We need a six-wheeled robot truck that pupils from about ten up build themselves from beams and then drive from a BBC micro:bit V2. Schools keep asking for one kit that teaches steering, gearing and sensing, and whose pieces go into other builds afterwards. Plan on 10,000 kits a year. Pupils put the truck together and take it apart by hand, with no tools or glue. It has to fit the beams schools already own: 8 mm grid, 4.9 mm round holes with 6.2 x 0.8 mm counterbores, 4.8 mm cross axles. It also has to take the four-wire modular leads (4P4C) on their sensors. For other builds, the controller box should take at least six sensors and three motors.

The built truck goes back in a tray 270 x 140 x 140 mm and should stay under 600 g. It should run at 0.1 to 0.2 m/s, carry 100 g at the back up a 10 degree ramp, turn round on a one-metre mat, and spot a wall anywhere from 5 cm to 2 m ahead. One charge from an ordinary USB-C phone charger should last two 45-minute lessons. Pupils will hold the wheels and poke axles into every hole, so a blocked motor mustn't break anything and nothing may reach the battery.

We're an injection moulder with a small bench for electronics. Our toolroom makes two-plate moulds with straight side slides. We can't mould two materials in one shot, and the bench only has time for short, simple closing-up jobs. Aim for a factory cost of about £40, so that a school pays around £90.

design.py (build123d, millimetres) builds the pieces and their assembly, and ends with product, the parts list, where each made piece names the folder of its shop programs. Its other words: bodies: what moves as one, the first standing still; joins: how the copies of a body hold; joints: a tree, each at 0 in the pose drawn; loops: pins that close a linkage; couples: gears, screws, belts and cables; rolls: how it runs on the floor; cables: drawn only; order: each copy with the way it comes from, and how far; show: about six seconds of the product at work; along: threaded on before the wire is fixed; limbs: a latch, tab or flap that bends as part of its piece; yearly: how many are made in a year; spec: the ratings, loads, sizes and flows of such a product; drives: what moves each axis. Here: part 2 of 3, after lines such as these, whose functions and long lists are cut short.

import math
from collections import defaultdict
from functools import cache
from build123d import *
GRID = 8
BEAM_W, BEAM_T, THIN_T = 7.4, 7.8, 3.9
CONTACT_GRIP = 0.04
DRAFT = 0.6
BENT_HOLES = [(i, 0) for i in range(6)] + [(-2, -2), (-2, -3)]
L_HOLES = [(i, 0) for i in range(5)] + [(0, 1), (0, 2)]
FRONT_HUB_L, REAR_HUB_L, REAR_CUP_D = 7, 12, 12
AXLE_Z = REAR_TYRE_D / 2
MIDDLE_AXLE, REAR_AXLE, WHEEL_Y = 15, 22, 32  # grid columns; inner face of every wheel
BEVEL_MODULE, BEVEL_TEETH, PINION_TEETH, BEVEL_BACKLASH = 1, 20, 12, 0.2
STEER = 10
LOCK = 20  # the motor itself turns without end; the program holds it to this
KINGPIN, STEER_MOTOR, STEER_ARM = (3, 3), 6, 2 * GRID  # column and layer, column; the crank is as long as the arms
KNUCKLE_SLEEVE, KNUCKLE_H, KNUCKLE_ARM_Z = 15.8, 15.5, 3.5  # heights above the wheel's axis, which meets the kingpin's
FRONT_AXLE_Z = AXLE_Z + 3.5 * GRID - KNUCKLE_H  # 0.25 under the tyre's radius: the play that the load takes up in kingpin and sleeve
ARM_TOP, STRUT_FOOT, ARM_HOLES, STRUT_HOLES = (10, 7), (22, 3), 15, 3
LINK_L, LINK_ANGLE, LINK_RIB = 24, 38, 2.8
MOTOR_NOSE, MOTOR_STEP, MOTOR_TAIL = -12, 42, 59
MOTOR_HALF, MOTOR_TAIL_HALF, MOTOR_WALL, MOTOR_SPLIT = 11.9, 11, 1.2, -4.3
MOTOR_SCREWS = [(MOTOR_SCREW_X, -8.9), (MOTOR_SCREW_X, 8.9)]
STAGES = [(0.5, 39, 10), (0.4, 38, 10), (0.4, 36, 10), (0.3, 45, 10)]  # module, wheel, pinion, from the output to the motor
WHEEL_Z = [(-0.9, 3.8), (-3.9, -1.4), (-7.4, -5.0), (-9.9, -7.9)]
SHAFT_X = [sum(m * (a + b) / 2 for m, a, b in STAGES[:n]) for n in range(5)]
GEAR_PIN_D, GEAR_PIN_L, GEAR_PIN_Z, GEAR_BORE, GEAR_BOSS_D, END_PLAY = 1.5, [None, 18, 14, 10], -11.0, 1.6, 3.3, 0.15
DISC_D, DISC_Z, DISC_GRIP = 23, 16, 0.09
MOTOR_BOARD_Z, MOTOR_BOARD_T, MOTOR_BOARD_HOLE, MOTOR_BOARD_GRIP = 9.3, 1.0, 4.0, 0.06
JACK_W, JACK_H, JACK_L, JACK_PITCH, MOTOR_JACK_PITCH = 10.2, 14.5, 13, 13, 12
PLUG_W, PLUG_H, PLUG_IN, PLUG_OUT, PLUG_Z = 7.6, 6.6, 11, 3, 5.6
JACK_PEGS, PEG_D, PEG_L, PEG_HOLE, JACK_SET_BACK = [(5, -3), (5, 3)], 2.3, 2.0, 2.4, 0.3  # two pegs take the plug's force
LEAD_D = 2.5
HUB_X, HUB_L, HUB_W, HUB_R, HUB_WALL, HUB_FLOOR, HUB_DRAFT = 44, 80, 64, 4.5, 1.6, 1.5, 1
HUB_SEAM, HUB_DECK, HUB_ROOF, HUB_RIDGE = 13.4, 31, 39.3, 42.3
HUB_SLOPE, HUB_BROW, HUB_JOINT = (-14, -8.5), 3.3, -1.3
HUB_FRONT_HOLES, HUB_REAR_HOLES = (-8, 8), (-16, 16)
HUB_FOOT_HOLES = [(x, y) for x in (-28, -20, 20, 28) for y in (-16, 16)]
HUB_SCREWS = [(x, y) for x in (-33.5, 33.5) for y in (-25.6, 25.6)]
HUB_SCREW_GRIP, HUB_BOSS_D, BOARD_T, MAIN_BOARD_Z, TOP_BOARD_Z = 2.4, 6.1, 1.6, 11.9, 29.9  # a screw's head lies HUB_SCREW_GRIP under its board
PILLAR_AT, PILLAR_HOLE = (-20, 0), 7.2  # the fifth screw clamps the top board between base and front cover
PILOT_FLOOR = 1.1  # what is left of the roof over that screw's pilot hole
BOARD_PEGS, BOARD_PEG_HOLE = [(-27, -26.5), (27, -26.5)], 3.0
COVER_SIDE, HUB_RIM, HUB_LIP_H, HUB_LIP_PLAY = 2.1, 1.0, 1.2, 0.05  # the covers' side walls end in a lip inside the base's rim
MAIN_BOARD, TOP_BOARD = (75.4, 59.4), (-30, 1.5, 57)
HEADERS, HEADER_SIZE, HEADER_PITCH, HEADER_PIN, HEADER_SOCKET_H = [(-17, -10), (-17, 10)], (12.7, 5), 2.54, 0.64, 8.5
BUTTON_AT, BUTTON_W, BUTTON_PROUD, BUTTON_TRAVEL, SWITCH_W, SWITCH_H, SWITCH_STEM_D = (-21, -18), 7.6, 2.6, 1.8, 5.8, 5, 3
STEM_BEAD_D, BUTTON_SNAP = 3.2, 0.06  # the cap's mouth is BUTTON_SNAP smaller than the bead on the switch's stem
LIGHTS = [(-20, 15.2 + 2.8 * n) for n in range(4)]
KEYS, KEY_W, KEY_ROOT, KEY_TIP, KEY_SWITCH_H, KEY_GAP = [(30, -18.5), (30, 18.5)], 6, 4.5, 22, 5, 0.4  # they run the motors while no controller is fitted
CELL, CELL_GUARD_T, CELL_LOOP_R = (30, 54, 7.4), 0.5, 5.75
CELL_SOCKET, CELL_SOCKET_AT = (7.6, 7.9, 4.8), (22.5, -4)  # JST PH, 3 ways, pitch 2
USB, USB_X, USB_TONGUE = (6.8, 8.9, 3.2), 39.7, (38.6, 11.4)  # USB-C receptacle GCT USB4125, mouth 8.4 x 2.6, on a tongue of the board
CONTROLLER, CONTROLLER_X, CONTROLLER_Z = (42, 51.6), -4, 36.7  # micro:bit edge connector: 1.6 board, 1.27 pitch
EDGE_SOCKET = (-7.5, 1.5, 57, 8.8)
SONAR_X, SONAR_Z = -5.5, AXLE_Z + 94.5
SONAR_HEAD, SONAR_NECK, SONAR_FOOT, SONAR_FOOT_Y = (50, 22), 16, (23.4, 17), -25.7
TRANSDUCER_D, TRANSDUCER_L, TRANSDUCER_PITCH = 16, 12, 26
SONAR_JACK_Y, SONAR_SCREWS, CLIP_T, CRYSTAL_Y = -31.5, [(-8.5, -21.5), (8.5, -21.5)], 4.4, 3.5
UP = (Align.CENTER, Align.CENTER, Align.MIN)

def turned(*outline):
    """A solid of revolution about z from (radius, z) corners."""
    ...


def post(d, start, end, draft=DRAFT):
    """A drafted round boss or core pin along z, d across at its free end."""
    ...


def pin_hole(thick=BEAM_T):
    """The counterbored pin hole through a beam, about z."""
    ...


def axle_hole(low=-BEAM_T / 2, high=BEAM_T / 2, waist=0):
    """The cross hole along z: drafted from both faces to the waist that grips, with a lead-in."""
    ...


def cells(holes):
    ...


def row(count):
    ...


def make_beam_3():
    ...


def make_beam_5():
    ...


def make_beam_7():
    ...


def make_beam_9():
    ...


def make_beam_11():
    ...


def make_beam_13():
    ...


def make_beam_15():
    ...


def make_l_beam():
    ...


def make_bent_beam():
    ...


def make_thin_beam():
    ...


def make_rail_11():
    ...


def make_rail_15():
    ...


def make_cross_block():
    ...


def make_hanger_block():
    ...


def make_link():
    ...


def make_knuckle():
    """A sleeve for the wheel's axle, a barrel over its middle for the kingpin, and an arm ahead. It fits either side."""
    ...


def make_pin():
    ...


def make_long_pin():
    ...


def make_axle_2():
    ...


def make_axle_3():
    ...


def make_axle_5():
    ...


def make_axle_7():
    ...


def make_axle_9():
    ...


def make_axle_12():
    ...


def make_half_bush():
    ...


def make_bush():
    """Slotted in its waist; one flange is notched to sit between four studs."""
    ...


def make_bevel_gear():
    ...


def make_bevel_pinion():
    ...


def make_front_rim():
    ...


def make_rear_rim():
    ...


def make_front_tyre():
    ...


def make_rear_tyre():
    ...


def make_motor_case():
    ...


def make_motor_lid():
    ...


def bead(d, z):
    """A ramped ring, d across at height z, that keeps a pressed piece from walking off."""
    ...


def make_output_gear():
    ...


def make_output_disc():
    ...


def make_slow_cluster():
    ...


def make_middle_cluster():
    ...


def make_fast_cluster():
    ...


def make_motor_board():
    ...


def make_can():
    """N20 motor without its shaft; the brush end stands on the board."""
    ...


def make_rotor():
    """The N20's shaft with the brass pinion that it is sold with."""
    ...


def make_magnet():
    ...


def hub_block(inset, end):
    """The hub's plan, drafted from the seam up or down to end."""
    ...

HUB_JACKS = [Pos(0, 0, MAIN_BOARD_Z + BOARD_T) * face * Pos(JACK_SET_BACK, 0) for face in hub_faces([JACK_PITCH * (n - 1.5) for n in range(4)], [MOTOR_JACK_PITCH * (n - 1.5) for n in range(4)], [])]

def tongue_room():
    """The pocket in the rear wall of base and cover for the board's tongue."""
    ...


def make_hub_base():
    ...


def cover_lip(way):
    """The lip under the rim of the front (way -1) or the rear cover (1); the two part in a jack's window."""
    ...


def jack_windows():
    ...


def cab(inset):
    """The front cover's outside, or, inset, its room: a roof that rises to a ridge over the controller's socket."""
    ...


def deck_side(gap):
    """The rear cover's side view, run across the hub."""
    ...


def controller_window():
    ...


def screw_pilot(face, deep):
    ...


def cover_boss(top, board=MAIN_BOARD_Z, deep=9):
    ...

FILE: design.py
def make_front_cover():
    lights_top = TOP_BOARD_Z + BOARD_T + 1.3
    with BuildPart() as cover:
        add(cab(0))
        add(cab(HUB_WALL), mode=Mode.SUBTRACT)
        add(cover_lip(-1))
        with Locations(*HUB_SCREWS[:2]):
            add(cover_boss(HUB_ROOF - 1))
        with Locations(PILLAR_AT):
            deep = HUB_ROOF - PILOT_FLOOR - TOP_BOARD_Z - BOARD_T
            add(cover_boss(HUB_ROOF - 1, TOP_BOARD_Z, deep))
            add(screw_pilot(TOP_BOARD_Z + BOARD_T, deep), mode=Mode.SUBTRACT)
        with BuildPart():  # two ribs back the socket and hold its board down
            with BuildSketch(Plane.XY.offset(HUB_RIDGE)):
                with Locations(*[(EDGE_SOCKET[0] - 3.1, y) for y in (-5, 5)]):
                    Rectangle(6, 1.2)
            extrude(amount=TOP_BOARD_Z + BOARD_T + 0.1 - HUB_RIDGE, taper=DRAFT)
            add(cab(HUB_WALL / 2), mode=Mode.INTERSECT)
            with Locations((EDGE_SOCKET[0], 0, TOP_BOARD_Z + BOARD_T)):  # room for the socket's solder tails
                Box(4, 20, 2, mode=Mode.SUBTRACT)
        with BuildSketch(Plane.XY.offset(HUB_ROOF - 1)):  # a shaft over each light keeps it out of its neighbours' windows
            SlotCenterPoint((Vector(LIGHTS[0]) + Vector(LIGHTS[-1])) / 2, LIGHTS[0], 3.8)
        extrude(amount=lights_top - HUB_ROOF + 1, taper=DRAFT)
        with Locations(*LIGHTS):
            add(post(1.4, lights_top, HUB_ROOF), mode=Mode.SUBTRACT)
        add([deck_side(0.1), jack_windows(), controller_window()], mode=Mode.SUBTRACT)
        with BuildSketch(Plane.XY.offset(HUB_ROOF)):
            with Locations(BUTTON_AT):
                RectangleRounded(BUTTON_W + 0.9, BUTTON_W + 0.9, 2.9)
        extrude(amount=-HUB_WALL, mode=Mode.SUBTRACT)
    return cover.part


def rear_windows():
    """The open front of the rear cover, and the notch for the USB-C socket."""
    with BuildPart() as windows:
        with BuildSketch(Plane.XY.offset(HUB_SEAM)):
            with Locations((HUB_JOINT, 0)):
                Rectangle(5, HUB_W - 2 * COVER_SIDE - 0.6)
        extrude(amount=JACK_H + 0.3, taper=HUB_DRAFT)
        with BuildSketch(Plane.XY.offset(HUB_SEAM - HUB_LIP_H)):
            with Locations((HUB_L / 2 - 0.6, 0)):
                Rectangle(3.6, USB[1] + 0.4)
        extrude(amount=HUB_LIP_H + USB[2] + 0.3, taper=DRAFT)
    return windows.part


def deck_room(inset):
    with BuildPart() as room:
        add(hub_block(inset / HUB_WALL * COVER_SIDE, HUB_DECK - inset))
        split(bisect_by=Plane(origin=(HUB_JOINT + inset, 0, HUB_DECK), z_dir=(1, 0, -0.02)))
    return room.part


def shelf_room():
    """The step in the deck's front edge that the top board lies on."""
    with BuildPart() as step:
        with Locations((TOP_BOARD[1] + 0.4, 0, TOP_BOARD_Z - 0.1)):
            Box(6, TOP_BOARD[2] + 0.8, 3, align=(Align.MAX, Align.CENTER, Align.MIN))
    return step.part


def make_rear_cover():
    with BuildPart() as cover:
        add(hub_block(0, HUB_DECK))
        fillet(cover.faces().sort_by(Axis.Z)[-1].edges(), 1.8)
        add(deck_side(0), mode=Mode.INTERSECT)
        add(deck_room(HUB_WALL), mode=Mode.SUBTRACT)
        add(cover_lip(1))
        with Locations((TOP_BOARD[1] + 0.4 + HUB_WALL, 0, HUB_DECK - 1)):
            Box(4, HUB_W - 2 * HUB_WALL, HUB_DECK - 1 - HUB_SEAM - JACK_H - 0.3, align=(Align.MAX, Align.CENTER, Align.MAX))
        add(shelf_room(), mode=Mode.SUBTRACT)
        with Locations(*HUB_SCREWS[2:]):
            add(cover_boss(HUB_DECK - 1))
        # two tongues, each with a stem to a motor button on the board
        with BuildSketch(Plane.XY.offset(HUB_DECK)):
            for x, y in KEYS:
                with Locations(Location((x, math.copysign(KEY_ROOT, y)), 180 * (y < 0))):
                    Rectangle(KEY_W + 2, KEY_TIP - KEY_ROOT + 1, align=(Align.CENTER, Align.MIN))
                    Rectangle(KEY_W, KEY_TIP - KEY_ROOT, align=(Align.CENTER, Align.MIN), mode=Mode.SUBTRACT)
        extrude(amount=-HUB_WALL, mode=Mode.SUBTRACT)
        with Locations(*KEYS):
            add(post(2, HUB_DECK - 1, MAIN_BOARD_Z + BOARD_T + KEY_SWITCH_H + KEY_GAP))
            add(post(4.6, HUB_DECK, HUB_DECK - 0.3, 30), mode=Mode.SUBTRACT)
        add([jack_windows(), rear_windows(), tongue_room()], mode=Mode.SUBTRACT)
    return cover.part


def make_power_button():
    """A cap on the switch's stem; z = 0 is its rim."""
    high = BUTTON_PROUD + 0.6
    groove = high - 2.1
    with BuildPart() as cap:
        with BuildSketch():
            RectangleRounded(BUTTON_W, BUTTON_W, 2.5)
        with BuildSketch(Plane.XY.offset(high)):
            RectangleRounded(BUTTON_W - 0.2, BUTTON_W - 0.2, 2.4)
        loft()
        fillet(cap.faces().sort_by(Axis.Z)[-1].edges(), 0.9)
        Cylinder(SWITCH_STEM_D / 2 - 0.03, high - 1.2, align=UP, mode=Mode.SUBTRACT)
        Cylinder((STEM_BEAD_D - BUTTON_SNAP) / 2, groove, align=UP, mode=Mode.SUBTRACT)
        add(bead(STEM_BEAD_D, groove), mode=Mode.SUBTRACT)
    return cap.part


def make_cell_guard():
    """Keeps the main board's lead ends off the pouch."""
    with BuildPart() as guard:
        with BuildSketch():
            RectangleRounded(*CELL[:2], 3)
        extrude(amount=CELL_GUARD_T)
    return guard.part


def make_main_board():
    with BuildPart() as board:
        with BuildSketch() as outline:
            RectangleRounded(*MAIN_BOARD, 3)
            Rectangle(*USB_TONGUE, align=(Align.MIN, Align.CENTER))
            fillet([v for v in outline.vertices() if math.isclose(v.X, MAIN_BOARD[0] / 2) and abs(v.Y) < USB_TONGUE[1]], 0.6)
            with Locations(*HUB_SCREWS):
                Circle(1.1, mode=Mode.SUBTRACT)
            with Locations(*BOARD_PEGS):
                Circle(BOARD_PEG_HOLE / 2, mode=Mode.SUBTRACT)
            with Locations(PILLAR_AT):
                Circle(PILLAR_HOLE / 2, mode=Mode.SUBTRACT)
            with Locations(*[tuple((jack * Pos(*peg)).position)[:2] for jack in HUB_JACKS for peg in JACK_PEGS]):
                Circle(PEG_HOLE / 2, mode=Mode.SUBTRACT)
        extrude(amount=BOARD_T)
    return board.part


def make_top_board():
    front, rear, width = TOP_BOARD
    with BuildPart() as board:
        with BuildSketch():
            with Locations(((front + rear) / 2, 0)):
                RectangleRounded(rear - front, width, 1.5)
            with Locations(PILLAR_AT):
                Circle(1.1, mode=Mode.SUBTRACT)
        extrude(amount=BOARD_T)
    return board.part


# ================================================================ Ultrasonic sensor
def make_sonar_board():
    with BuildPart() as board:
        with BuildSketch() as outline:
            SlotOverall(*SONAR_HEAD)
            with Locations((0, SONAR_FOOT_Y / 2)):
                Rectangle(SONAR_NECK, -SONAR_FOOT_Y)
            with Locations((0, SONAR_FOOT_Y)):
                RectangleRounded(*SONAR_FOOT, 3)
            fillet([v for v in outline.vertices() if abs(abs(v.X) - SONAR_NECK / 2) < 0.01], 0.6)
            with Locations(*SONAR_SCREWS):
                Circle(1.1, mode=Mode.SUBTRACT)
            with Locations(*[(y, SONAR_JACK_Y + x) for x, y in JACK_PEGS]):
                Circle(PEG_HOLE / 2, mode=Mode.SUBTRACT)
        extrude(amount=BOARD_T)
    return board.part


def make_sonar_clip():
    """Two cheeks on the board's front that hold the jack, joined by a bridge under the plug."""
    with BuildPart() as clip:
        with BuildSketch():
            with Locations((0, SONAR_FOOT_Y)):
                RectangleRounded(*SONAR_FOOT, 3)
            with Locations((0, SONAR_JACK_Y - 0.1 + JACK_L)):
                Rectangle(JACK_W + 0.2, 2 * JACK_L, mode=Mode.SUBTRACT)
        extrude(amount=-CLIP_T, taper=DRAFT)
        with Locations((0, SONAR_JACK_Y, -2 - CLIP_T)):
            Box(JACK_W + 0.4, JACK_L, CLIP_T, align=UP, mode=Mode.SUBTRACT)
        with Locations(*[(x, y - 7.5) for x, y in SONAR_SCREWS]):
            add(post(3.4, 0, 1.6 - CLIP_T), mode=Mode.SUBTRACT)
        with Locations(*[Location((x, y, -CLIP_T), (180, 0, 0)) for x, y in SONAR_SCREWS]):
            CounterBoreHole(1.1, 2.05, 1.8)
    return clip.part


MOUNT_PIN_Y = AXLE_Z + 8 * GRID - SONAR_Z
MOUNT_AXLE = Pos(0, MOUNT_PIN_Y - GRID) * Rot(0, 90, 0) * Rot(0, 0, -LINK_ANGLE)


def make_sonar_mount():
    """Behind the board: two pin holes to the hub, two screw bosses, and a lug for the hanger's axle."""
    half = BEAM_T / 2
    with BuildPart() as mount:
        with BuildSketch():
            for x, y in SONAR_SCREWS:
                with Locations((math.copysign(GRID, x), MOUNT_PIN_Y)):
                    Circle(BEAM_W / 2)
                with Locations((x, y)):
                    Circle(2.3)
                with Locations((x, (y + MOUNT_PIN_Y) / 2)):
                    Rectangle(2.2, y - MOUNT_PIN_Y)
            with Locations((0, MOUNT_PIN_Y - 1.6)):
                Rectangle(2 * GRID, 3)
        extrude(amount=half, taper=DRAFT)
        mirror(about=Plane.XY)
        with Locations((0, MOUNT_PIN_Y - GRID)):
            Cylinder(BEAM_W / 2, BEAM_T, rotation=(0, 90, 0))
        with Locations((0, MOUNT_PIN_Y - GRID / 2 - 0.5)):
            Box(BEAM_T, GRID - 2, 3.6)
        with Locations((-GRID, MOUNT_PIN_Y), (GRID, MOUNT_PIN_Y)):
            add(pin_hole(), mode=Mode.SUBTRACT)
        with Locations(*SONAR_SCREWS):
            add(post(1.58, -half, 0), mode=Mode.SUBTRACT)
            add(post(1.58, half, 0), mode=Mode.SUBTRACT)
        add(MOUNT_AXLE * axle_hole(), mode=Mode.SUBTRACT)
    return mount.part


# ================================================================ Bought parts, without their solder pins
def make_jack():
    """4P4C jack: the mouth is at x = 0, the board at z = 0."""
    top = PLUG_Z + PLUG_H / 2
    with BuildPart() as jack:
        Box(JACK_L, JACK_W, JACK_H, align=(Align.MIN, Align.CENTER, Align.MIN))
        with Locations(*JACK_PEGS):
            add(post(PEG_D, 0, -PEG_L, 0))
        with Locations((0, 0, PLUG_Z - PLUG_H / 2 - 0.1)):
            for width, high in ((PLUG_W + 0.2, PLUG_H + 1.0), (6.0, PLUG_H + 2.9), (3.6, PLUG_H + 4.6)):
                Box(PLUG_IN + 0.1, width, high, align=(Align.MIN, Align.CENTER, Align.MIN), mode=Mode.SUBTRACT)
        with Locations((1.6, 0, top)):  # the room behind the shoulders that the latch catches on
            Box(PLUG_IN - 1.5, 6.0, 4.0, align=(Align.MIN, Align.CENTER, Align.MIN), mode=Mode.SUBTRACT)
        with Locations((JACK_L, 0, top + 4.0)):  # its slot in the back
            Box(JACK_L - PLUG_IN, 6.0, 1.8, align=(Align.MAX, Align.CENTER, Align.MAX), mode=Mode.SUBTRACT)
        with Locations(*[(5, 1.02 * (n - 1.5), PLUG_Z - PLUG_H / 2 - 0.2) for n in range(4)]):  # contact springs
            Box(6.2, 0.45, 0.9, align=(Align.MIN, Align.CENTER, Align.MIN))
    return jack.part


def make_plug():
    top = PLUG_Z + PLUG_H / 2
    with BuildPart() as plug:
        with Locations((-PLUG_OUT, 0, PLUG_Z)):
            Box(PLUG_IN + PLUG_OUT, PLUG_W, PLUG_H, align=(Align.MIN, Align.CENTER, Align.CENTER))
        with Locations((4.8, 0, PLUG_Z - PLUG_H / 2)):
            Box(PLUG_IN, 4, 0.8, align=(Align.MIN, Align.CENTER, Align.MIN), mode=Mode.SUBTRACT)
        with BuildSketch(Plane.XZ):  # the latch
            Polygon((PLUG_IN, top), (PLUG_IN, top + 0.7), (1.7, top + 3.3), (1.7, top + 2.5), (PLUG_IN - 2, top + 0.3), (PLUG_IN - 2, top), align=None)
        extrude(amount=2.9, both=True)
        with BuildSketch(Plane.XZ):
            Polygon((1.8, top + 3.2), (-PLUG_OUT, top + 4.2), (-PLUG_OUT, top + 3.4), (1.8, top + 2.5), align=None)
        extrude(amount=1.6, both=True)
    return plug.part


def make_cell():
    with BuildPart() as cell:
        Box(*CELL, align=UP)
        fillet(cell.edges().filter_by(Axis.Y), 2)
    return cell.part


def make_cell_socket():
    """Hangs under the main board with its mouth at x = 0."""
    with BuildPart() as socket:
        Box(*CELL_SOCKET, align=(Align.MIN, Align.CENTER, Align.MAX))
        with Locations((0, 0, -CELL_SOCKET[2] / 2)):
            Box(5, CELL_SOCKET[1] - 1.1 - CONTACT_GRIP, CELL_SOCKET[2] - 1.2, align=(Align.MIN, Align.CENTER, Align.CENTER), mode=Mode.SUBTRACT)
    return socket.part


def make_cell_plug():
    with BuildPart() as plug:
        with Locations((5, 0, -CELL_SOCKET[2] / 2)):
            Box(6.8, CELL_SOCKET[1] - 1.1, CELL_SOCKET[2] - 1.3, align=(Align.MAX, Align.CENTER, Align.CENTER))
    return plug.part


def make_header_socket():
    """2 x 5 socket strip on the main board; its contacts grip the pins."""
    with BuildPart() as strip:
        Box(*HEADER_SIZE, HEADER_SOCKET_H, align=UP)
        with Locations((0, 0, 2)):
            with GridLocations(HEADER_PITCH, HEADER_PITCH, 5, 2):
                Box(HEADER_PIN - CONTACT_GRIP, HEADER_PIN - CONTACT_GRIP, HEADER_SOCKET_H, align=UP, mode=Mode.SUBTRACT)
    return strip.part


def make_header():
    """2 x 5 stacking header under the top board."""
    high = TOP_BOARD_Z - MAIN_BOARD_Z - BOARD_T
    with BuildPart() as header:
        with Locations((0, 0, HEADER_SOCKET_H), (0, 0, high - 2.5)):
            Box(*HEADER_SIZE, 2.5, align=UP)
        with Locations((0, 0, 2.5)):
            with GridLocations(HEADER_PITCH, HEADER_PITCH, 5, 2):
                Box(HEADER_PIN, HEADER_PIN, high - 2.5, align=UP)
    return header.part


def make_usb_socket():
    with BuildPart() as socket:
        with BuildSketch(Plane.YZ):
            with Locations((0, USB[2] / 2)):
                RectangleRounded(USB[1], USB[2], 1.3)
        extrude(amount=-USB[0])
        with BuildSketch(Plane.YZ):
            with Locations((0, USB[2] / 2)):
                RectangleRounded(8.4, 2.6, 1.1)
                Rectangle(6.7, 0.7, mode=Mode.SUBTRACT)
        extrude(amount=-6.2, mode=Mode.SUBTRACT)
    return socket.part


def make_edge_socket():
    front, rear, width, high = EDGE_SOCKET
    with BuildPart() as socket:
        with Locations((front, 0, 0)):
            Box(rear - front, width, high, align=(Align.MIN, Align.CENTER, Align.MIN))
        with Locations((CONTROLLER_X, 0, CONTROLLER_Z - TOP_BOARD_Z - BOARD_T / 2)):  # its contacts grip the board
            Box(rear - front, CONTROLLER[1] + 0.3, BOARD_T - CONTACT_GRIP, align=(Align.MIN, Align.CENTER, Align.CENTER), mode=Mode.SUBTRACT)
    return socket.part


def make_switch():
    with BuildPart() as switch:
        Box(SWITCH_W, SWITCH_W, SWITCH_H, align=UP)
        add(post(SWITCH_STEM_D + 0.1, SWITCH_H, 1.5, 0), mode=Mode.SUBTRACT)
    return switch.part


def make_switch_stem():
    top = HUB_ROOF + BUTTON_PROUD - 1.2 - TOP_BOARD_Z - BOARD_T
    with BuildPart() as stem:
        add(post(SWITCH_STEM_D, 1.5 + BUTTON_TRAVEL, top, 0))
        add(bead(STEM_BEAD_D, top - 0.9))
    return stem.part


def make_controller():
    """micro:bit V2 with its contact edge at x = 0: two buttons on top; speaker, processor and battery socket below."""
    with BuildPart() as board:
        with BuildSketch() as outline:
            Rectangle(*CONTROLLER, align=(Align.MIN, Align.CENTER))
            fillet(outline.vertices().group_by(Axis.X)[-1], 3)
            with Locations(*[(7.9, y) for y in (-21.6, -11.4, 0, 11.4, 21.6)]):
                Circle(2, mode=Mode.SUBTRACT)
        extrude(amount=BOARD_T)
        with Locations((21, -20, BOARD_T), (21, 20, BOARD_T)):
            Box(6.2, 6.2, 3.3, align=UP)
            Cylinder(1.75, 4.3, align=UP)
            with GridLocations(4.6, 4.6, 2, 2):
                Cylinder(0.5, 3.7, align=UP)
        for x, y, size in ((22, 0, (11, 11, 3)), (22, -14, (7, 7, 0.9)), (38.5, 18, (6, 8, 5.5)), (38.5, 9.5, (4, 5, 2.5))):
            with Locations((x, y, -size[2])):
                Box(*size, align=UP)
    return board.part


def make_controller_led():
    with BuildPart() as led:
        Box(1.9, 1.1, 0.7, align=UP)
    return led.part


def make_controller_usb():
    with BuildPart() as socket:
        Box(5.6, 7.5, 2.6, align=(Align.MAX, Align.CENTER, Align.MAX))
        with Locations((0, 0, -1.3)):
            Box(4, 6.9, 1.9, align=(Align.MAX, Align.CENTER, Align.CENTER), mode=Mode.SUBTRACT)
    return socket.part


def make_transducer():
    r = TRANSDUCER_D / 2
    return turned((0, 0), (r, 0), (r, TRANSDUCER_L - 0.4), (r - 0.4, TRANSDUCER_L), (r - 1.6, TRANSDUCER_L), (r - 1.6, TRANSDUCER_L - 1), (0, TRANSDUCER_L - 1))


def make_crystal():
    with BuildPart() as crystal:
        with BuildSketch():
            SlotOverall(11.4, 4.7)
        extrude(amount=0.8)
        with BuildSketch():
            SlotOverall(10.2, 3.7)
        extrude(amount=3.9)
        fillet(crystal.faces().sort_by(Axis.Z)[-1].edges(), 0.4)
    return crystal.part


def screw(d, length):
    """Pan-head thread-forming screw."""
    return turned((0, -length), (0.1 * d, -length), (d / 2, 0.8 * d - length), (d / 2, 0), (0.95 * d, 0), (0.95 * d, 0.48 * d), (0.65 * d, 0.83 * d), (0, 0.83 * d))


def gear_pin(n):
    r, length = GEAR_PIN_D / 2, GEAR_PIN_L[n]
    return turned((0, 0), (r - 0.15, 0), (r, 0.15), (r, length - 0.15), (r - 0.15, length), (0, length))


# ================================================================ The build, in the order of its steps
places, joins, seats, bodies = defaultdict(list), [], defaultdict(list), defaultdict(list)
PIN_SEATS = {  # where pins and holes meet, in each piece's coordinates; a long pin's middle has ribs but no lip
    "Pin": [(-GRID / 2, 0), (GRID / 2, 0)], "Long pin": [(-GRID / 2, 0), (GRID / 2, 0), (1.5 * GRID, 0)],
    "Blue bent beam": cells(BENT_HOLES), "White bent beam": cells(BENT_HOLES), "Blue L beam": cells(L_HOLES), "White L beam": cells(L_HOLES),
    **{f"White beam {n}": cells(row(n)) for n in (3, 5, 7, 9, 11, 13, 15)}, "Blue beam 11": cells(row(11)),
    "Rail 11": cells(row(11)), "Rail 15": cells(row(15)), "Cross block": cells(row(4)),
    "Sonar mount": [(-GRID, MOUNT_PIN_Y), (GRID, MOUNT_PIN_Y)],
    "Motor case": [(x, y, GRID) for x in (-GRID, GRID) for y in (-GRID, GRID)], "Motor lid": [(x, y, -GRID) for x in (-GRID, GRID) for y in (-GRID, GRID)],
    "Hub base": [(x, y, GRID / 2) for x, y in HUB_FOOT_HOLES] + [((GRID - HUB_L) / 2, y, GRID / 2) for y in HUB_FRONT_HOLES]}


def fit(piece, place, on=None, how="press", body=None):
    """Adds a copy of a piece and gives its name; on is the copy that it is joined to."""
    places[piece].append(place)
    name = f"{piece}-{len(places[piece])}"
    for n, seat in enumerate(PIN_SEATS.get(piece, [])):
        seats[tuple(round(v * 4) for v in (place * Pos(*seat)).position)].append((name, "press" if (piece, n) == ("Long pin", 1) else "snap"))
    if on:
        joins.append([name, on, how])
    if body:
        bodies[body].append(name)
    return name


def put(way, *copies, travel=30):
    return {"put": list(copies), "from": [round(v, 4) + 0.0 for v in way], "travel": travel}


def group(name, first, *steps):
    return {"group": name, "steps": [{"put": [first]}, *steps]}


def axis_of(place, way=(0, 0, 1)):
    return (place * Pos(*way)).position - place.position


def at(i, j, k):
    """A grid point: column i rearward, layer j to the right, level k above the small axles."""
    return Pos(GRID * i, GRID * j, AXLE_Z + GRID * k)


def upright(i, j, k, angle=0, flip=False):
    """A beam with its holes across the truck, turned by angle in side view."""
    return at(i, j, k) * Rot(0, 0, 180 * flip) * Rot(90, 0, 0) * Rot(0, 0, angle)


def across(i, j, k):
    """A beam that lies flat across the truck from layer j."""
    return at(i, j, k) * Rot(0, 0, 90)


def side_pins(piece, side, layer, *holes):
    """Pins pushed into a layer from outside; they reach on into the next ones."""
    return [fit(piece, at(i, side * (layer + 0.5), k) * Rot(0, 0, 90 * side)) for i, k in holes]


def standing_pins(piece, level, *holes, down=False):
    """Upright pins with their collars above a level."""
    return [fit(piece, at(i, j, level + 0.5) * Rot(0, 90 if down else -90, 0) * Rot(90, 0, 0)) for i, j in holes]


ABOVE, BELOW, AHEAD, BEHIND = (0, 0, 1), (0, 0, -1), (-1, 0, 0), (1, 0, 0)
OUT = {-1: (0, -1, 0), 1: (0, 1, 0)}
SIDE = {-1: "left", 1: "right"}
joints, couples, drives, order = [], [], [], []


def hinge(name, place, on="frame", **more):
    joints.append({"name": name, "type": "hinge", "on": on, "moves": name, "at": list(place.position), "axis": list(axis_of(place)), **more})


def smart_motor(name, place, turn, **travel):
    """Builds one motor aside with its output turned by turn; gives its output gear, its disc and its jack's place."""
    lid_side, disc_side = axis_of(place, BELOW), axis_of(place)
    names, turns = [name, f"{name} slow", f"{name} middle", f"{name} fast", f"{name} rotor"], [turn]
    for _, wheel, pinion in STAGES:
        turns.append(-turns[-1] * wheel / pinion)
    shafts = [place * Pos(x, 0, 0) * Rot(0, 0, angle) for x, angle in zip(SHAFT_X, turns)]
    jack_place = place * Pos(MOTOR_TAIL - JACK_SET_BACK, 0, MOTOR_BOARD_Z - MOTOR_BOARD_T) * Rot(0, 180, 0)
    case, board = fit("Motor case", place), fit("Motor board", place * Pos(0, 0, MOTOR_BOARD_Z) * Rot(180, 0, 0))
    can, jack = fit("DC motor", place * Pos(SHAFT_X[4], 0, 0), board, "solder"), fit("Jack", jack_place, board, "solder")
    gears = [fit(piece, shaft, body=body) for piece, shaft, body in zip(("Output gear", "Slow cluster", "Middle cluster", "Fast cluster", "DC motor rotor"), shafts, names)]
    magnet = fit("Ring magnet", shafts[0] * Pos(0, 0, WHEEL_Z[0][1]), gears[0], body=name)
    joins.append([board, case, "press"])
    disc = fit("Output disc", shafts[0] * Pos(0, 0, DISC_Z), gears[0], body=name)
    order.extend([
        group(f"{name} board", board, put(lid_side, can, gears[4]), put(lid_side, jack)),
        group(f"{name} output", gears[0], put(disc_side, magnet)),
        group(f"{name} motor", case, put(lid_side, f"@{name} board"), put(lid_side, f"@{name} output"),
              put(lid_side, *[fit(f"Gear pin {GEAR_PIN_L[n]}", place * Pos(SHAFT_X[n], 0, GEAR_PIN_Z), case) for n in (1, 2, 3)]),
              *[put(lid_side, gear) for gear in gears[1:4]], put(lid_side, fit("Motor lid", place)),
              put(lid_side, *[fit("Motor screw", place * Pos(x, y, 1.6 - MOTOR_HALF) * Rot(180, 0, 0)) for x, y in MOTOR_SCREWS]), put(disc_side, disc))])
    hinge(name, shafts[0], **travel)
    for n, (_, wheel, pinion) in enumerate(STAGES):
        hinge(names[n + 1], shafts[n + 1])
        couples.append({"follows": names[n + 1], "drive": names[n], "ratio": -wheel / pinion, "between": [gears[n + 1], gears[n]]})
    # 1.9 mN m at stall (0.9 A through 8 ohm of winding, fuse and bridge) x 240 x 0.9 a stage = 0.29 N m, of which the bridge's 0.4 A lets through 0.12; 30,000 rpm / 240 = 125 rpm; the rated torque is an estimate
    drives.append({"joint": name, "by": [can, gears[4]], "rated": 0.08, "peak": 0.12, "speed": 750})
    return gears[0], disc, jack_place


# ---- The two motors
STEER_PLACE, DRIVE_PLACE = at(STEER_MOTOR, 0, 3), at(19, 0, 0) * Rot(0, -90, 0)
steer_output, steer_disc, steer_jack = smart_motor("steer", STEER_PLACE, -STEER, range=[STEER - LOCK, STEER + LOCK])
drive_output, drive_disc, drive_jack = smart_motor("drive", DRIVE_PLACE, 0)

# ---- Drive unit: the upright motor between four beams, with a shaft through it and a pinion on each end
shaft = fit("Axle 5", at((MIDDLE_AXLE + REAR_AXLE) / 2, 0, 0), drive_output, body="drive")
pinions = {column: fit("Bevel pinion", at(column, 0, 0) * Rot(0, 90 * way, 0), shaft, body="drive") for column, way in ((MIDDLE_AXLE, 1), (REAR_AXLE, -1))}
joins.append([shaft, drive_disc, "press"])
steps = [put(BEHIND, shaft, travel=50), put(AHEAD, pinions[MIDDLE_AXLE]), put(BEHIND, pinions[REAR_AXLE])]
for side in (-1, 1):
    steps += [put(OUT[side], *[fit("Pin", at(i, 1.5 * side, k) * Rot(0, 0, 90) * Rot(90, 0, 0)) for i in (18, 20) for k in (-1, 1)]),
              put(OUT[side], *[fit("White beam 9", upright(i, 2 * side, 7, -90)) for i in (18, 20)])]
order.append(group("drive unit", "@drive motor", *steps))

# ---- Chassis: two stacked rails on each side of the steering motor
for side in (-1, 1):
    j = 2 * side
    order.append(group(f"{SIDE[side]} rails", fit("Rail 11", upright(7, j, 3)),
                       put(ABOVE, *standing_pins("Pin", 3, (12, j), (16, j))), put(ABOVE, fit("Rail 15", upright(3, j, 4))),
                       put(BELOW, *standing_pins("Pin", 2, (10, j))), put(BELOW, fit("Cross block", upright(7, j, 2)))))
order.append({"put": ["@steer motor"]})
for side in (-1, 1):
    order += [put(OUT[side], *side_pins("Pin", side, 1, (5, 4), (7, 4), (7, 2))), put(OUT[side], f"@{SIDE[side]} rails")]

# ---- Front bridge: two cross beams with a short beam under and over each end, which are the kingpins' bearings, 16 apart
BRIDGE = (KINGPIN[0] - 1, KINGPIN[0] + 1)
bearings = lambda k: [fit("White beam 3", at(BRIDGE[0], side * KINGPIN[1], k)) for side in (-1, 1)]
order += [put(ABOVE, *standing_pins("Pin", 4, (4, -2), (4, 2), (10, -2), (10, 2))),
          put(ABOVE, fit("White beam 7", across(BRIDGE[1], -KINGPIN[1], 5)), fit("White beam 5", across(10, -2, 5))),
          put(BELOW, *standing_pins("Long pin", 4, (BRIDGE[1], -KINGPIN[1]), (BRIDGE[1], KINGPIN[1]))),
          group("front cross beam", fit("White beam 7", across(BRIDGE[0], -KINGPIN[1], 5)), put(BELOW, *standing_pins("Long pin", 4, (BRIDGE[0], -KINGPIN[1]), (BRIDGE[0], KINGPIN[1])))),
          put(BELOW, *bearings(4)), put(ABOVE, "@front cross beam"),
          put(ABOVE, *standing_pins("Pin", 5, *[(i, j) for i in (*BRIDGE, 10) for j in (-1, 1)])),
          put(ABOVE, *[fit("White beam 5", across(i, -2, 6)) for i in (*BRIDGE, 10)], *bearings(6))]

# ---- Deck rails; the two long pins reach on into the hub
order += [put(ABOVE, *standing_pins("Long pin", 6, (2, -2), (2, 2)), *standing_pins("Pin", 6, (4, -2), (4, 2), (10, -2), (10, 2))),
          put(ABOVE, *[fit("Rail 11", upright(1, j, 7)) for j in (-2, 2)])]

# ---- The drive unit goes between two long white beams
order += [put(OUT[-1], *side_pins("Pin", -1, 2, (13, 3), (17, 3))), put(OUT[-1], fit("White beam 11", upright(12, -3, 3))),
          put(OUT[1], *side_pins("Pin", -1, 2, (18, 3), (20, 3)), travel=60), put(OUT[1], "@drive unit", travel=60),
          put(OUT[1], *side_pins("Pin", 1, 2, (13, 3), (17, 3), (18, 3), (20, 3))), put(OUT[1], fit("White beam 11", upright(12, 3, 3)))]

# ---- Driven axles; their gears lie on opposite sides, so that both turn the same way
axles = {}
for name, column, side in (("middle axle", MIDDLE_AXLE, -1), ("rear axle", REAR_AXLE, 1)):
    outward = at(column, 0, 0) * Rot(-90 * side, 0, 0)
    axles[name] = fit("Axle 12", at(column, 0, 0) * Rot(0, 0, 90), body=name)
    gear = fit("Bevel gear", outward, axles[name], body=name)
    order.append(group(name, axles[name], put(OUT[side], gear, travel=60),
                       put(OUT[side], fit("Dark half bush", outward * Pos(0, 0, 1.25 * GRID), axles[name], body=name), travel=60),
                       put(OUT[side], fit("Bush", outward * Pos(0, 0, 2 * GRID), axles[name], body=name), travel=60)))
    hinge(name, at(column, 0, 0) * Rot(90, 0, 0))
    couples.append({"follows": name, "drive": "drive", "ratio": PINION_TEETH / BEVEL_TEETH, "between": [gear, pinions[column]]})
order += [group("left axle beam", fit("Blue beam 11", upright(12, -3, 0)), put(OUT[1], "@middle axle", travel=40)),
          put(OUT[-1], *side_pins("Pin", -1, 2, (18, 0), (20, 0))), put(OUT[-1], "@left axle beam", travel=90), put(OUT[1], "@rear axle", travel=90),
          put(OUT[1], *side_pins("Pin", 1, 2, (18, 0), (20, 0))), put(OUT[1], fit("Blue beam 11", upright(12, 3, 0)), travel=40)]
wheels = []
for name, column in (("middle axle", MIDDLE_AXLE), ("rear axle", REAR_AXLE)):
    for side in (-1, 1):
        face = at(column, side * WHEEL_Y / GRID, 0) * Rot(-90 * side, 0, 0)
        rim = fit("Rear rim", face, axles[name], body=name)
        wheels.append([name, fit("Rear tyre", face, rim, body=name)])
        order += [group(f"{SIDE[side]} wheel of the {name}", rim, put(OUT[side], wheels[-1][1])),
                  put(OUT[side], fit("Dark half bush", face * Pos(0, 0, -GRID / 4), axles[name], body=name)), put(OUT[side], f"@{SIDE[side]} wheel of the {name}"),
                  put(OUT[side], fit("Half bush", face * Pos(0, 0, REAR_HUB_L + THIN_T / 2), axles[name], body=name))]

# ---- Knuckles and front wheels. Each wheel's axis meets its kingpin, so that side forces do not steer it
pivots = {side: Pos(GRID * KINGPIN[0], side * GRID * KINGPIN[1], FRONT_AXLE_Z) * Rot(0, 0, -STEER) for side in (-1, 1)}
arm_ends = {side: pivot * Pos(-STEER_ARM, 0, KNUCKLE_ARM_Z) for side, pivot in pivots.items()}
STANDING, rod_axles = Rot(0, 90, 0), {}
for side, pivot in pivots.items():
    knuckle, wheel, face = f"{SIDE[side]} knuckle", f"{SIDE[side]} front wheel", pivot * Pos(0, side * GRID, 0) * Rot(-90 * side, 0, 0)
    block = fit("Knuckle", pivot, body=knuckle)
    kingpin = fit("Axle 5", pivot * Pos(0, 0, KNUCKLE_ARM_Z + 2.5 * GRID - 0.1) * STANDING, block, body=knuckle)
    rod_axles[knuckle] = (fit("Axle 3", arm_ends[side] * Pos(0, 0, -GRID / 2) * STANDING, block, body=knuckle), arm_ends[side] * Pos(0, 0, -1.75 * GRID))
    outward, stub = axis_of(face), fit("Axle 5", face * STANDING, body=wheel)
    rim = fit("Front rim", face, stub, body=wheel)
    wheels.append([wheel, fit("Front tyre", face, rim, body=wheel)])
    order += [group(wheel, rim, put(outward, wheels[-1][1]), put(outward, stub, travel=50), put(outward, fit("Bush", face * Pos(0, 0, FRONT_HUB_L + BEAM_T / 2), stub, body=wheel))),
              group(knuckle, block, put(ABOVE, kingpin), put(BELOW, rod_axles[knuckle][0]), put(outward, f"@{wheel}"),
                    put(-outward, fit("Half bush", face * Pos(0, 0, -2.25 * GRID), stub, body=wheel))),
              put(BELOW, f"@{knuckle}", travel=50), put(ABOVE, fit("Half bush", pivot * Pos(0, 0, KNUCKLE_H + 3.25 * GRID), kingpin, body=knuckle))]
    hinge(knuckle, pivot)
    hinge(wheel, pivot * Rot(90, 0, 0), on=knuckle)

# ---- Steering linkage: the motor's crank and both arms are equal and parallel; the tie rod is a beam with an L beam under it that reaches back to the crank
crank_hub = at(STEER_MOTOR, 0, 1) * Rot(0, 0, 180 - STEER)
crank_end = crank_hub * Pos(STEER_ARM, 0, 0)
column = fit("Axle 5", crank_hub * Pos(0, 0, 2 * GRID) * STANDING, steer_output, body="steer")
joins.append([column, steer_disc, "press"])
crank = fit("Crank", crank_hub, column, body="steer")
rod_axles["steer"] = (fit("Axle 3", crank_end * Pos(0, 0, -GRID / 2) * STANDING, crank, body="steer"), crank_end * Pos(0, 0, -1.75 * GRID))
ROD = Pos(arm_ends[-1].position) * Pos(0, GRID * KINGPIN[1], -GRID)
order += [put(BELOW, column, travel=50), group("crank", crank, put(BELOW, rod_axles["steer"][0])), put(BELOW, "@crank"),
          group("tie rod", fit("White beam 7", ROD * Pos(0, -GRID * KINGPIN[1], 0) * Rot(0, 0, 90), body="tie rod"),
                put(BELOW, *[fit("Pin", ROD * Pos(0, y, -GRID / 2) * STANDING, body="tie rod") for y in (0, 2 * GRID)]),
                put(BELOW, fit("White L beam", ROD * Pos(0, 0, -GRID), body="tie rod"))),
          put(BELOW, "@tie rod"), put(BELOW, *[fit("Dark half bush", place, axle_3, body=body) for body, (axle_3, place) in rod_axles.items()])]
hinge("tie rod", arm_ends[-1] * Pos(0, 0, -GRID), on="left knuckle")
loops = [{"between": ["tie rod", body], "at": list((end * Pos(0, 0, -GRID)).position), "axis": [0, 0, 1]} for body, end in (("right knuckle", arm_ends[1]), ("steer", crank_end))]

# ---- Mudguards and sloping arms, layer by layer outward
span = Vector(STRUT_FOOT) - Vector(ARM_TOP)
ARM_ANGLE = math.degrees(math.atan2(span.Y, span.X) + math.acos(((ARM_HOLES - 1) ** 2 + span.length ** 2 - (STRUT_HOLES - 1) ** 2) / (2 * (ARM_HOLES - 1) * span.length)))
arm_hole = lambda n: tuple(Vector(ARM_TOP) + Vector(n - 1, 0).rotate(Axis.Z, ARM_ANGLE))[:2]
STRUT_ANGLE = math.degrees(math.atan2(arm_hole(ARM_HOLES)[1] - STRUT_FOOT[1], arm_hole(ARM_HOLES)[0] - STRUT_FOOT[0]))

for side in (-1, 1):
    rear_guard = lambda j: [fit("White L beam", upright(12, j * side, 3, 180, True)), fit("White bent beam", upright(23, j * side, 3, 0, True))]
    front_guard = lambda j: [fit("Blue bent beam", upright(0, j * side, 7)), fit("Blue L beam", upright(9, j * side, 7, -90, True))]
    order += [put(OUT[side], *copies, travel=45) for copies in (
        side_pins("Long pin", side, 2, (5, 7), (9, 7)) + side_pins("Long pin", side, 3, (12, 3), (16, 3), (19, 3), (22, 3)),
        [fit("White beam 5", upright(5, 3 * side, 7)), fit("White beam 11", upright(12, 4 * side, 3))],
        [fit("Blue beam 11", upright(1, 4 * side, 7)), *rear_guard(5)],
        side_pins("Long pin", side, 4, (1, 7), (3, 7), (7, 7), (8, 7)) + side_pins("Pin", side, 5, (12, 1), (15, 3), (18, 3), (25, 0)),
        [fit("Blue beam 11", upright(1, 5 * side, 7)), *rear_guard(6)],
        side_pins("Long pin", side, 5, ARM_TOP),
        [*front_guard(6), fit("White beam 15", upright(ARM_TOP[0], 6 * side, ARM_TOP[1], ARM_ANGLE))],
        side_pins("Pin", side, 6, (-2, 4), (4, 7), (9, 7), (9, 3), arm_hole(11), arm_hole(ARM_HOLES), STRUT_FOOT),
        [*front_guard(7), fit("White beam 13", upright(ARM_TOP[0], 7 * side, ARM_TOP[1], ARM_ANGLE)), fit("White beam 3", upright(STRUT_FOOT[0], 7 * side, STRUT_FOOT[1], STRUT_ANGLE))])]
    peg = fit("Grey axle 2", at(-2, 6.5 * side, 3) * Rot(0, 0, 90), f"Blue bent beam-{len(places['Blue bent beam'])}")
    joins.append([peg, f"Blue bent beam-{len(places['Blue bent beam']) - 1}", "press"])
    order.append(put(OUT[side], peg))

# ---- Hub
HUB = at(HUB_X / GRID, 0, 7.5)
ON_MAIN, ON_TOP = HUB * Pos(0, 0, MAIN_BOARD_Z + BOARD_T), HUB * Pos(0, 0, TOP_BOARD_Z + BOARD_T)
base, main, top = fit("Hub base", HUB), fit("Main board", HUB * Pos(0, 0, MAIN_BOARD_Z)), fit("Top board", HUB * Pos(0, 0, TOP_BOARD_Z))
hub_jacks = [fit("Jack", HUB * place, main, "solder") for place in HUB_JACKS]
strips = [fit("Header socket", ON_MAIN * Pos(x, y), main, "solder") for x, y in HEADERS]
headers = [fit("Board header", ON_MAIN * Pos(x, y), top, "solder") for x, y in HEADERS]
joins += [[header, strip, "press"] for header, strip in zip(headers, strips)]
edge_socket, switch = fit("Edge socket", ON_TOP, top, "solder"), fit("Power switch", ON_TOP * Pos(*BUTTON_AT), top, "solder")
CELL_PORT = HUB * Pos(*CELL_SOCKET_AT, MAIN_BOARD_Z) * Rot(0, 0, 90)
cell = fit("Cell", HUB * Pos(0, 0, HUB_FLOOR), base, "glue")
cell_socket = fit("Cell socket", CELL_PORT, main, "solder")
stem = fit("Power switch stem", ON_TOP * Pos(*BUTTON_AT), body="power button")
CONTROLLER_PLACE = HUB * Pos(CONTROLLER_X, 0, CONTROLLER_Z)
controller = [fit("Controller", CONTROLLER_PLACE, edge_socket), fit("Controller USB", CONTROLLER_PLACE * Pos(CONTROLLER[0] + 1, 0, 0)),
              *[fit("Controller LED", CONTROLLER_PLACE * Pos(12 + 4 * a, 4 * (b - 2), BOARD_T)) for a in range(5) for b in range(5)]]
order += [group("top board", top, put(ABOVE, edge_socket), put(ABOVE, switch, stem), put(BELOW, *headers)),
          group("main board", main, put(ABOVE, *hub_jacks, *strips, fit("USB-C socket", ON_MAIN * Pos(USB_X, 0), main, "solder")),
                put(BELOW, cell_socket), put(OUT[-1], fit("Cell plug", CELL_PORT, cell_socket))),
          group("hub", base, put(ABOVE, cell), put(ABOVE, fit("Cell guard", HUB * Pos(0, 0, HUB_FLOOR + CELL[2]), cell, "glue")), put(ABOVE, "@main board", travel=40),
                put(ABOVE, fit("Rear cover", HUB)), put(ABOVE, "@top board"), put(ABOVE, fit("Front cover", HUB), travel=40),
                put(BELOW, *[fit("Hub screw", HUB * Pos(x, y, z - HUB_SCREW_GRIP) * Rot(180, 0, 0)) for x, y, z in [(*xy, MAIN_BOARD_Z) for xy in HUB_SCREWS] + [(*PILLAR_AT, TOP_BOARD_Z)]], travel=45),
                put(ABOVE, fit("Power button", HUB * Pos(*BUTTON_AT, HUB_ROOF - 0.6), stem, body="power button"))),
          put(ABOVE, *standing_pins("Pin", 7, (8, -2), (8, 2))), put(ABOVE, "@hub")]
joints.append({"name": "power button", "type": "slide", "on": "frame", "moves": "power button", "at": list((ON_TOP * Pos(*BUTTON_AT, SWITCH_H)).position), "axis": [0, 0, -1],
               "range": [0, BUTTON_TRAVEL], "holds_by": [switch, stem]})

# ---- Plugs of the two motor leads
plug_places = {"left motor port": HUB * HUB_JACKS[8], "right motor port": HUB * HUB_JACKS[11], "sensor port": HUB * HUB_JACKS[4], "steer": steer_jack, "drive": drive_jack}
for place, jack in zip(plug_places.values(), (hub_jacks[8], hub_jacks[11], hub_jacks[4], "Jack-1", "Jack-2")):
    plug = fit("Plug", place, jack, "snap")
    order.append({"put": [plug], "path": [[16, 0, 0], [0, 0, 60]]} if place is steer_jack else put(axis_of(place, AHEAD), plug))

# ---- Ultrasonic sensor, and the hanger that swings in two links below it and slides aside on its axle to free the sensor's plug
SONAR = Location(Plane(origin=(SONAR_X, 0, SONAR_Z), x_dir=(0, 1, 0), z_dir=(1, 0, 0)))
plug_places["sonar"] = SONAR * Location(Plane(origin=(0, SONAR_JACK_Y, 0), x_dir=(0, 1, 0), z_dir=(0, 0, -1)))
board, mount = fit("Sonar board", SONAR), fit("Sonar mount", SONAR * Pos(0, 0, BOARD_T + BEAM_T / 2))
jack = fit("Jack", plug_places["sonar"], board, "solder")
LINK = Pos(SONAR_X + BOARD_T + BEAM_T / 2, 0, 0) * upright(0, 0, 7, 180 + LINK_ANGLE)
HANGER = Pos((LINK * Pos(LINK_L, 0, 0)).position)
upper, lower = fit("Axle 7", LINK * Rot(0, 90, 0), mount), fit("Axle 9", HANGER * Rot(0, 0, 90), body="hanger")
block = fit("Hanger block", HANGER * Pos(0, 0, GRID) * Rot(0, 90, 0), lower, body="hanger")
pegs = [fit("Black axle 2", HANGER * Pos(0, 0, z), block, body="hanger") for z in (GRID, -GRID)]
cheeks = [fit("Thin beam", HANGER * Pos(x, 0, GRID) * Rot(0, 90, 0), pegs[0], body="hanger") for x in (-0.75 * GRID, 0.75 * GRID)]
links = {side: fit("Link", Pos(0, 3 * GRID * side, 0) * LINK, upper) for side in (-1, 1)}
hinge("hanger", HANGER * Rot(90, 0, 0), range=[-155, 99], holds_by="hand")  # it hangs plumb; turned far enough it meets the plug or the mount
order += [group("sonar board", board, put(AHEAD, jack, *[fit("Transducer", SONAR * Pos(side * TRANSDUCER_PITCH / 2, 0, 0) * Rot(180, 0, 0), board, "solder") for side in (-1, 1)]),
                put(BEHIND, fit("Crystal", SONAR * Pos(0, CRYSTAL_Y, BOARD_T), board, "solder"))),
          group("hanger", block, put(AHEAD, *pegs), put(AHEAD, cheeks[0]), put(BEHIND, cheeks[1]), put(OUT[-1], lower, travel=50)),
          group("sensor", mount, put(AHEAD, "@sonar board"), put(AHEAD, fit("Sonar clip", SONAR)),
                put(AHEAD, *[fit("Sonar screw", SONAR * Pos(x, y, 1.8 - CLIP_T) * Rot(180, 0, 0)) for x, y in SONAR_SCREWS]),
                put(BELOW, fit("Plug", plug_places["sonar"], jack, "snap")), put(OUT[-1], upper, travel=50),
                *[put(OUT[side], fit("Bush", Pos(0, 2 * GRID * side, 0) * LINK, upper)) for side in (-1, 1)],
                put(OUT[-1], links[-1]), put(OUT[1], "@hanger", travel=70), put(OUT[1], links[1]),
                *[put(OUT[side], fit("Half bush", HANGER * Pos(0, 3.75 * GRID * side, 0) * Rot(90, 0, 0), lower, body="hanger")) for side in (-1, 1)]),
          put(AHEAD, *[fit("Pin", HUB * Pos(-HUB_L / 2, y, GRID / 2)) for y in HUB_FRONT_HOLES]), put(AHEAD, "@sensor"), put(BEHIND, *controller, travel=50)]

is_pin = lambda name: name.startswith(("Pin-", "Long pin-"))
joins += [[a, b, how] for there in seats.values() for a, how in there if is_pin(a) for b, _ in there if not is_pin(b)]


def lead(start, end, *way):
    """A flat four-core lead from one plug to another, through (point, direction) pairs; heights are above the small axles."""
    tail = lambda plug: list((plug_places[plug] * Pos(-PLUG_OUT, 0, PLUG_Z)).position)
    return {"d": LEAD_D, "finish": "black rubber", "through": [["frame", tail(start), list(axis_of(plug_places[start], AHEAD))], *[["frame", [x, y, AXLE_Z + z], list(d)] for (x, y, z), d in way], ["frame", tail(end), list(axis_of(plug_places[end], BEHIND))]]}


def under_deck(side):
    return [((x, side * y, z), (a, side * b, c)) for (x, y, z), (a, b, c) in (((-10, 25, 67), (-0.15, 0.45, -1)), ((-7, 31.5, 54), (0.7, 0.3, -1)), ((8, 31, 48), (1, -0.05, 0)), ((38, 30.5, 48), (1, -0.1, 0)), ((68, 24, 48), (1, 0, 0)), ((91, 24, 53), (1, -0.05, 0.4)))]


def cell_wire(offset, colour):
    """One of the pack's wires. It loops round its socket, so that the board can be lifted to unplug it."""
    r, x, y, z = CELL_LOOP_R + offset, CELL_SOCKET_AT[0] + CELL_LOOP_R, CELL_SOCKET_AT[1] - 1.8, MAIN_BOARD_Z - CELL_SOCKET[2] / 2
    way = [((CELL[0] / 2, 23.5 + offset, 6), BEHIND), ((x, 15.3 + r, z), BEHIND), ((x + r, 15.3, z), OUT[-1]), ((x + r, y, z), OUT[-1]), ((x, y - r, z), AHEAD), ((x - r, y, z), OUT[1])]
    return {"d": 1.2, "finish": colour, "through": [["frame", list((HUB * Pos(*point)).position), list(direction)] for point, direction in way]}


if __name__ == "__main__":
    def copies(name, piece):
        return [place * piece for place in places[name]]

    bent, corner, beam_11, block_3, axle_2, half_bush = make_bent_beam(), make_l_beam(), make_beam_11(), make_hanger_block(), make_axle_2(), make_half_bush()
    assembly = Compound(children=[
        *copies("Rail 15", make_rail_15()),  # Rail 15
        *copies("Rail 11", make_rail_11()),  # Rail 11
        *copies("Cross block", make_cross_block()),  # Cross block
        *copies("Knuckle", make_knuckle()),  # Knuckle
        *copies("Blue bent beam", bent),  # Blue bent beam
        *copies("White bent beam", bent),  # White bent beam
        *copies("Blue L beam", corner),  # Blue L beam
        *copies("White L beam", corner),  # White L beam
        *copies("Blue beam 11", beam_11),  # Blue beam 11
        *copies("White beam 3", make_beam_3()),  # White beam 3
        *copies("White beam 5", make_beam_5()),  # White beam 5
        *copies("White beam 7", make_beam_7()),  # White beam 7
        *copies("White beam 9", make_beam_9()),  # White beam 9
        *copies("White beam 11", beam_11),  # White beam 11
        *copies("White beam 13", make_beam_13()),  # White beam 13
        *copies("White beam 15", make_beam_15()),  # White beam 15
        *copies("Thin beam", make_thin_beam()),  # Thin beam
        *copies("Hanger block", block_3),  # Hanger block
        *copies("Crank", block_3),  # Crank
        *copies("Link", make_link()),  # Link
        *copies("Pin", make_pin()),  # Pin
        *copies("Long pin", make_long_pin()),  # Long pin
        *copies("Grey axle 2", axle_2),  # Grey axle 2
        *copies("Black axle 2", axle_2),  # Black axle 2
        *copies("Axle 3", make_axle_3()),  # Axle 3
        *copies("Axle 5", make_axle_5()),  # Axle 5
        *copies("Axle 7", make_axle_7()),  # Axle 7
        *copies("Axle 9", make_axle_9()),  # Axle 9
        *copies("Axle 12", make_axle_12()),  # Axle 12
        *copies("Half bush", half_bush),  # Half bush
        *copies("Dark half bush", half_bush),  # Dark half bush
        *copies("Bush", make_bush()),  # Bush
        *copies("Bevel gear", make_bevel_gear()),  # Bevel gear
        *copies("Bevel pinion", make_bevel_pinion()),  # Bevel pinion
        *copies("Front rim", make_front_rim()),  # Front rim
        *copies("Front tyre", make_front_tyre()),  # Front tyre
        *copies("Rear rim", make_rear_rim()),  # Rear rim
        *copies("Rear tyre", make_rear_tyre()),  # Rear tyre
        *copies("Motor case", make_motor_case()),  # Motor case
        *copies("Motor lid", make_motor_lid()),  # Motor lid
        *copies("Output gear", make_output_gear()),  # Output gear
        *copies("Output disc", make_output_disc()),  # Output disc
        *copies("Slow cluster", make_slow_cluster()),  # Slow cluster
        *copies("Middle cluster", make_middle_cluster()),  # Middle cluster
        *copies("Fast cluster", make_fast_cluster()),  # Fast cluster
        *copies("Motor board", make_motor_board()),  # Motor board
        *copies("DC motor", make_can()),  # DC motor
        *copies("DC motor rotor", make_rotor()),  # DC motor rotor
        *copies("Ring magnet", make_magnet()),  # Ring magnet
        *copies("Gear pin 18", gear_pin(1)),  # Gear pin 18
        *copies("Gear pin 14", gear_pin(2)),  # Gear pin 14
        *copies("Gear pin 10", gear_pin(3)),  # Gear pin 10
        *copies("Motor screw", screw(1.7, 10)),  # Motor screw
        *copies("Hub base", make_hub_base()),  # Hub base
        *copies("Front cover", make_front_cover()),  # Front cover
        *copies("Rear cover", make_rear_cover()),  # Rear cover
        *copies("Power button", make_power_button()),  # Power button
        *copies("Main board", make_main_board()),  # Main board
        *copies("Top board", make_top_board()),  # Top board
        *copies("Hub screw", screw(2, 10)),  # Hub screw
        *copies("Cell", make_cell()),  # Cell
        *copies("Cell guard", make_cell_guard()),  # Cell guard
        *copies("Cell socket", make_cell_socket()),  # Cell socket
        *copies("Cell plug", make_cell_plug()),  # Cell plug
        *copies("Jack", make_jack()),  # Jack
        *copies("Plug", make_plug()),  # Plug
        *copies("Header socket", make_header_socket()),  # Header socket
        *copies("Board header", make_header()),  # Board header
        *copies("USB-C socket", make_usb_socket()),  # USB-C socket
        *copies("Edge socket", make_edge_socket()),  # Edge socket
        *copies("Power switch", make_switch()),  # Power switch
        *copies("Power switch stem", make_switch_stem()),  # Power switch stem
        *copies("Controller", make_controller()),  # Controller
        *copies("Controller LED", make_controller_led()),  # Controller LED
        *copies("Controller USB", make_controller_usb()),  # Controller USB
        *copies("Sonar board", make_sonar_board()),  # Sonar board
        *copies("Sonar clip", make_sonar_clip()),  # Sonar clip
        *copies("Sonar mount", make_sonar_mount()),  # Sonar mount
        *copies("Sonar screw", screw(2, 10)),  # Sonar screw
        *copies("Transducer", make_transducer()),  # Transducer
        *copies("Crystal", make_crystal()),  # Crystal
    ])

WHITE, BLUE, GREY, LIGHT_GREY, BLACK = "#f2f1ec plastic", "#2fbfe6 plastic", "#62676e plastic", "#9aa1a8 plastic", "#17181a plastic"
ACETAL, NYLON, MICROBIT = "acetal (POM)", "PA6", "BBC micro:bit V2 controller 3.3 V"
N20, LATCHING = "N20 brushed DC motor 7.4 V 30000 rpm with brass pinion", "latching push switch 5.8 x 5.8, travel 1.8, 30 V 0.1 A"


def made(folder, finish, material="ABS"):
    return {"folder": folder, "material": material, "finish": finish}


def bought(name, finish, material, grams):
    return {"bought": name, "finish": finish, "material": material, "grams": grams}


product = {
    "name": "Six-wheeled beam-built teaching truck with micro:bit",
    "yearly": 10000,
    "pieces": {
        "Rail 15": made("rail_15", GREY), "Rail 11": made("rail_11", GREY), "Cross block": made("cross_block", LIGHT_GREY), "Knuckle": made("knuckle", WHITE),
        "Blue bent beam": made("bent_beam", BLUE), "White bent beam": made("bent_beam", WHITE), "Blue L beam": made("l_beam", BLUE), "White L beam": made("l_beam", WHITE),
        "Blue beam 11": made("beam_11", BLUE), **{f"White beam {n}": made(f"beam_{n}", WHITE) for n in (3, 5, 7, 9, 11, 13, 15)},
        "Thin beam": made("thin_beam", WHITE), "Hanger block": made("hanger_block", BLACK), "Crank": made("hanger_block", BLACK), "Link": made("link", BLACK),
        "Pin": made("pin", BLACK, ACETAL), "Long pin": made("long_pin", "#1450b4 plastic", ACETAL),
        "Grey axle 2": made("axle_2", LIGHT_GREY, ACETAL), "Black axle 2": made("axle_2", BLACK, ACETAL), "Axle 12": made("axle_12", BLACK, ACETAL),
        **{f"Axle {n}": made(f"axle_{n}", LIGHT_GREY, ACETAL) for n in (3, 5, 7, 9)},
        "Half bush": made("half_bush", "#f0c814 plastic"), "Dark half bush": made("half_bush", BLACK), "Bush": made("bush", BLACK),
        "Bevel gear": made("bevel_gear", "#d6b977 plastic", ACETAL), "Bevel pinion": made("bevel_pinion", "#d6b977 plastic", NYLON),
        "Front rim": made("front_rim", LIGHT_GREY), "Rear rim": made("rear_rim", LIGHT_GREY),
        "Front tyre": made("front_tyre", "black rubber", "TPE"), "Rear tyre": made("rear_tyre", "black rubber", "TPE"),
        "Motor case": made("motor_case", WHITE), "Motor lid": made("motor_lid", WHITE), "Output disc": made("output_disc", "#d0202a plastic"),
        "Output gear": made("output_gear", WHITE, ACETAL), "Slow cluster": made("slow_cluster", WHITE, NYLON),
        "Middle cluster": made("middle_cluster", WHITE, ACETAL), "Fast cluster": made("fast_cluster", WHITE, NYLON),
        "Hub base": made("hub_base", "#3a4248 plastic", "ABS V0"), "Front cover": made("front_cover", WHITE, "ABS V0"), "Rear cover": made("rear_cover", WHITE, "ABS V0"),
        "Power button": made("power_button", WHITE), "Cell guard": made("cell_guard", BLACK, "PC"), "Sonar clip": made("sonar_clip", WHITE), "Sonar mount": made("sonar_mount", WHITE),
        "Main board": made("main_board", BLACK, "FR4"), "Top board": made("top_board", BLACK, "FR4"),
        "Motor board": made("motor_board", "green plastic", "FR4"), "Sonar board": made("sonar_board", "#2b8fb0 plastic", "FR4"),
        "DC motor": bought(N20, "zinc steel", "steel", 5.5), "DC motor rotor": bought(N20, "brass", "brass", 0.26),
        "Ring magnet": bought("bonded NdFeB ring magnet 11 x 8 x 2.5 with D bore, magnetised across", "blackened steel", "bonded NdFeB", 0.7),
        **{f"Gear pin {length}": {"bought": f"ISO2338 {GEAR_PIN_D}x{length}"} for length in GEAR_PIN_L[1:]},
        "Motor screw": {"bought": "TAPPING 1.7x10"}, "Hub screw": {"bought": "TAPPING 2x10"}, "Sonar screw": {"bought": "TAPPING 2x10"},
        "Cell": bought("lithium polymer battery 7.4 V 600 mAh with balancing protection board and thermistor", "aluminium", "lithium polymer", 28),
        "Cell socket": bought("JST PH header S3B-PH, 3 ways, 2 A", WHITE, "PA66", 0.2), "Cell plug": bought("JST PH housing PHR-3, keyed, 2 A", WHITE, "PA66", 0.15),
        "Jack": bought("modular jack 4P4C, right angle, 1.5 A", "#56616b plastic", "PBT", 1.5), "Plug": bought("modular plug 4P4C, 1.5 A", "clear", "PC", 0.7),
        "Header socket": bought("socket strip 2 x 5, pitch 2.54", BLACK, "PBT", 0.9),
        "Board header": bought("stacking pin header 2 x 5, pitch 2.54", BLACK, "PBT", 0.9), "USB-C socket": bought("USB-C receptacle, 6 pins, 5 V 3 A", "stainless steel", "stainless steel", 0.6),
        "Edge socket": bought("micro:bit edge socket, 40 ways, pitch 1.27, right angle", BLACK, "PBT", 4.5),
        "Power switch": bought(LATCHING, BLACK, "PBT", 0.3), "Power switch stem": bought(LATCHING, WHITE, "acetal", 0.1),
        "Controller": bought(MICROBIT, "#15181d plastic", "FR4", 8.5), "Controller LED": bought(MICROBIT, "#e8e2c8 plastic", "epoxy", 0.004),
        "Controller USB": bought(MICROBIT, "stainless steel", "stainless steel", 0.3),
        "Transducer": bought("ultrasonic transducer 40 kHz, 16 mm", "aluminium", "aluminium", 2.2), "Crystal": bought("quartz crystal HC-49/SMD 8 MHz", "nickel", "steel", 0.5)},
    "bodies": {"frame": [], **bodies},
    "joins": joins,
    "joints": joints,
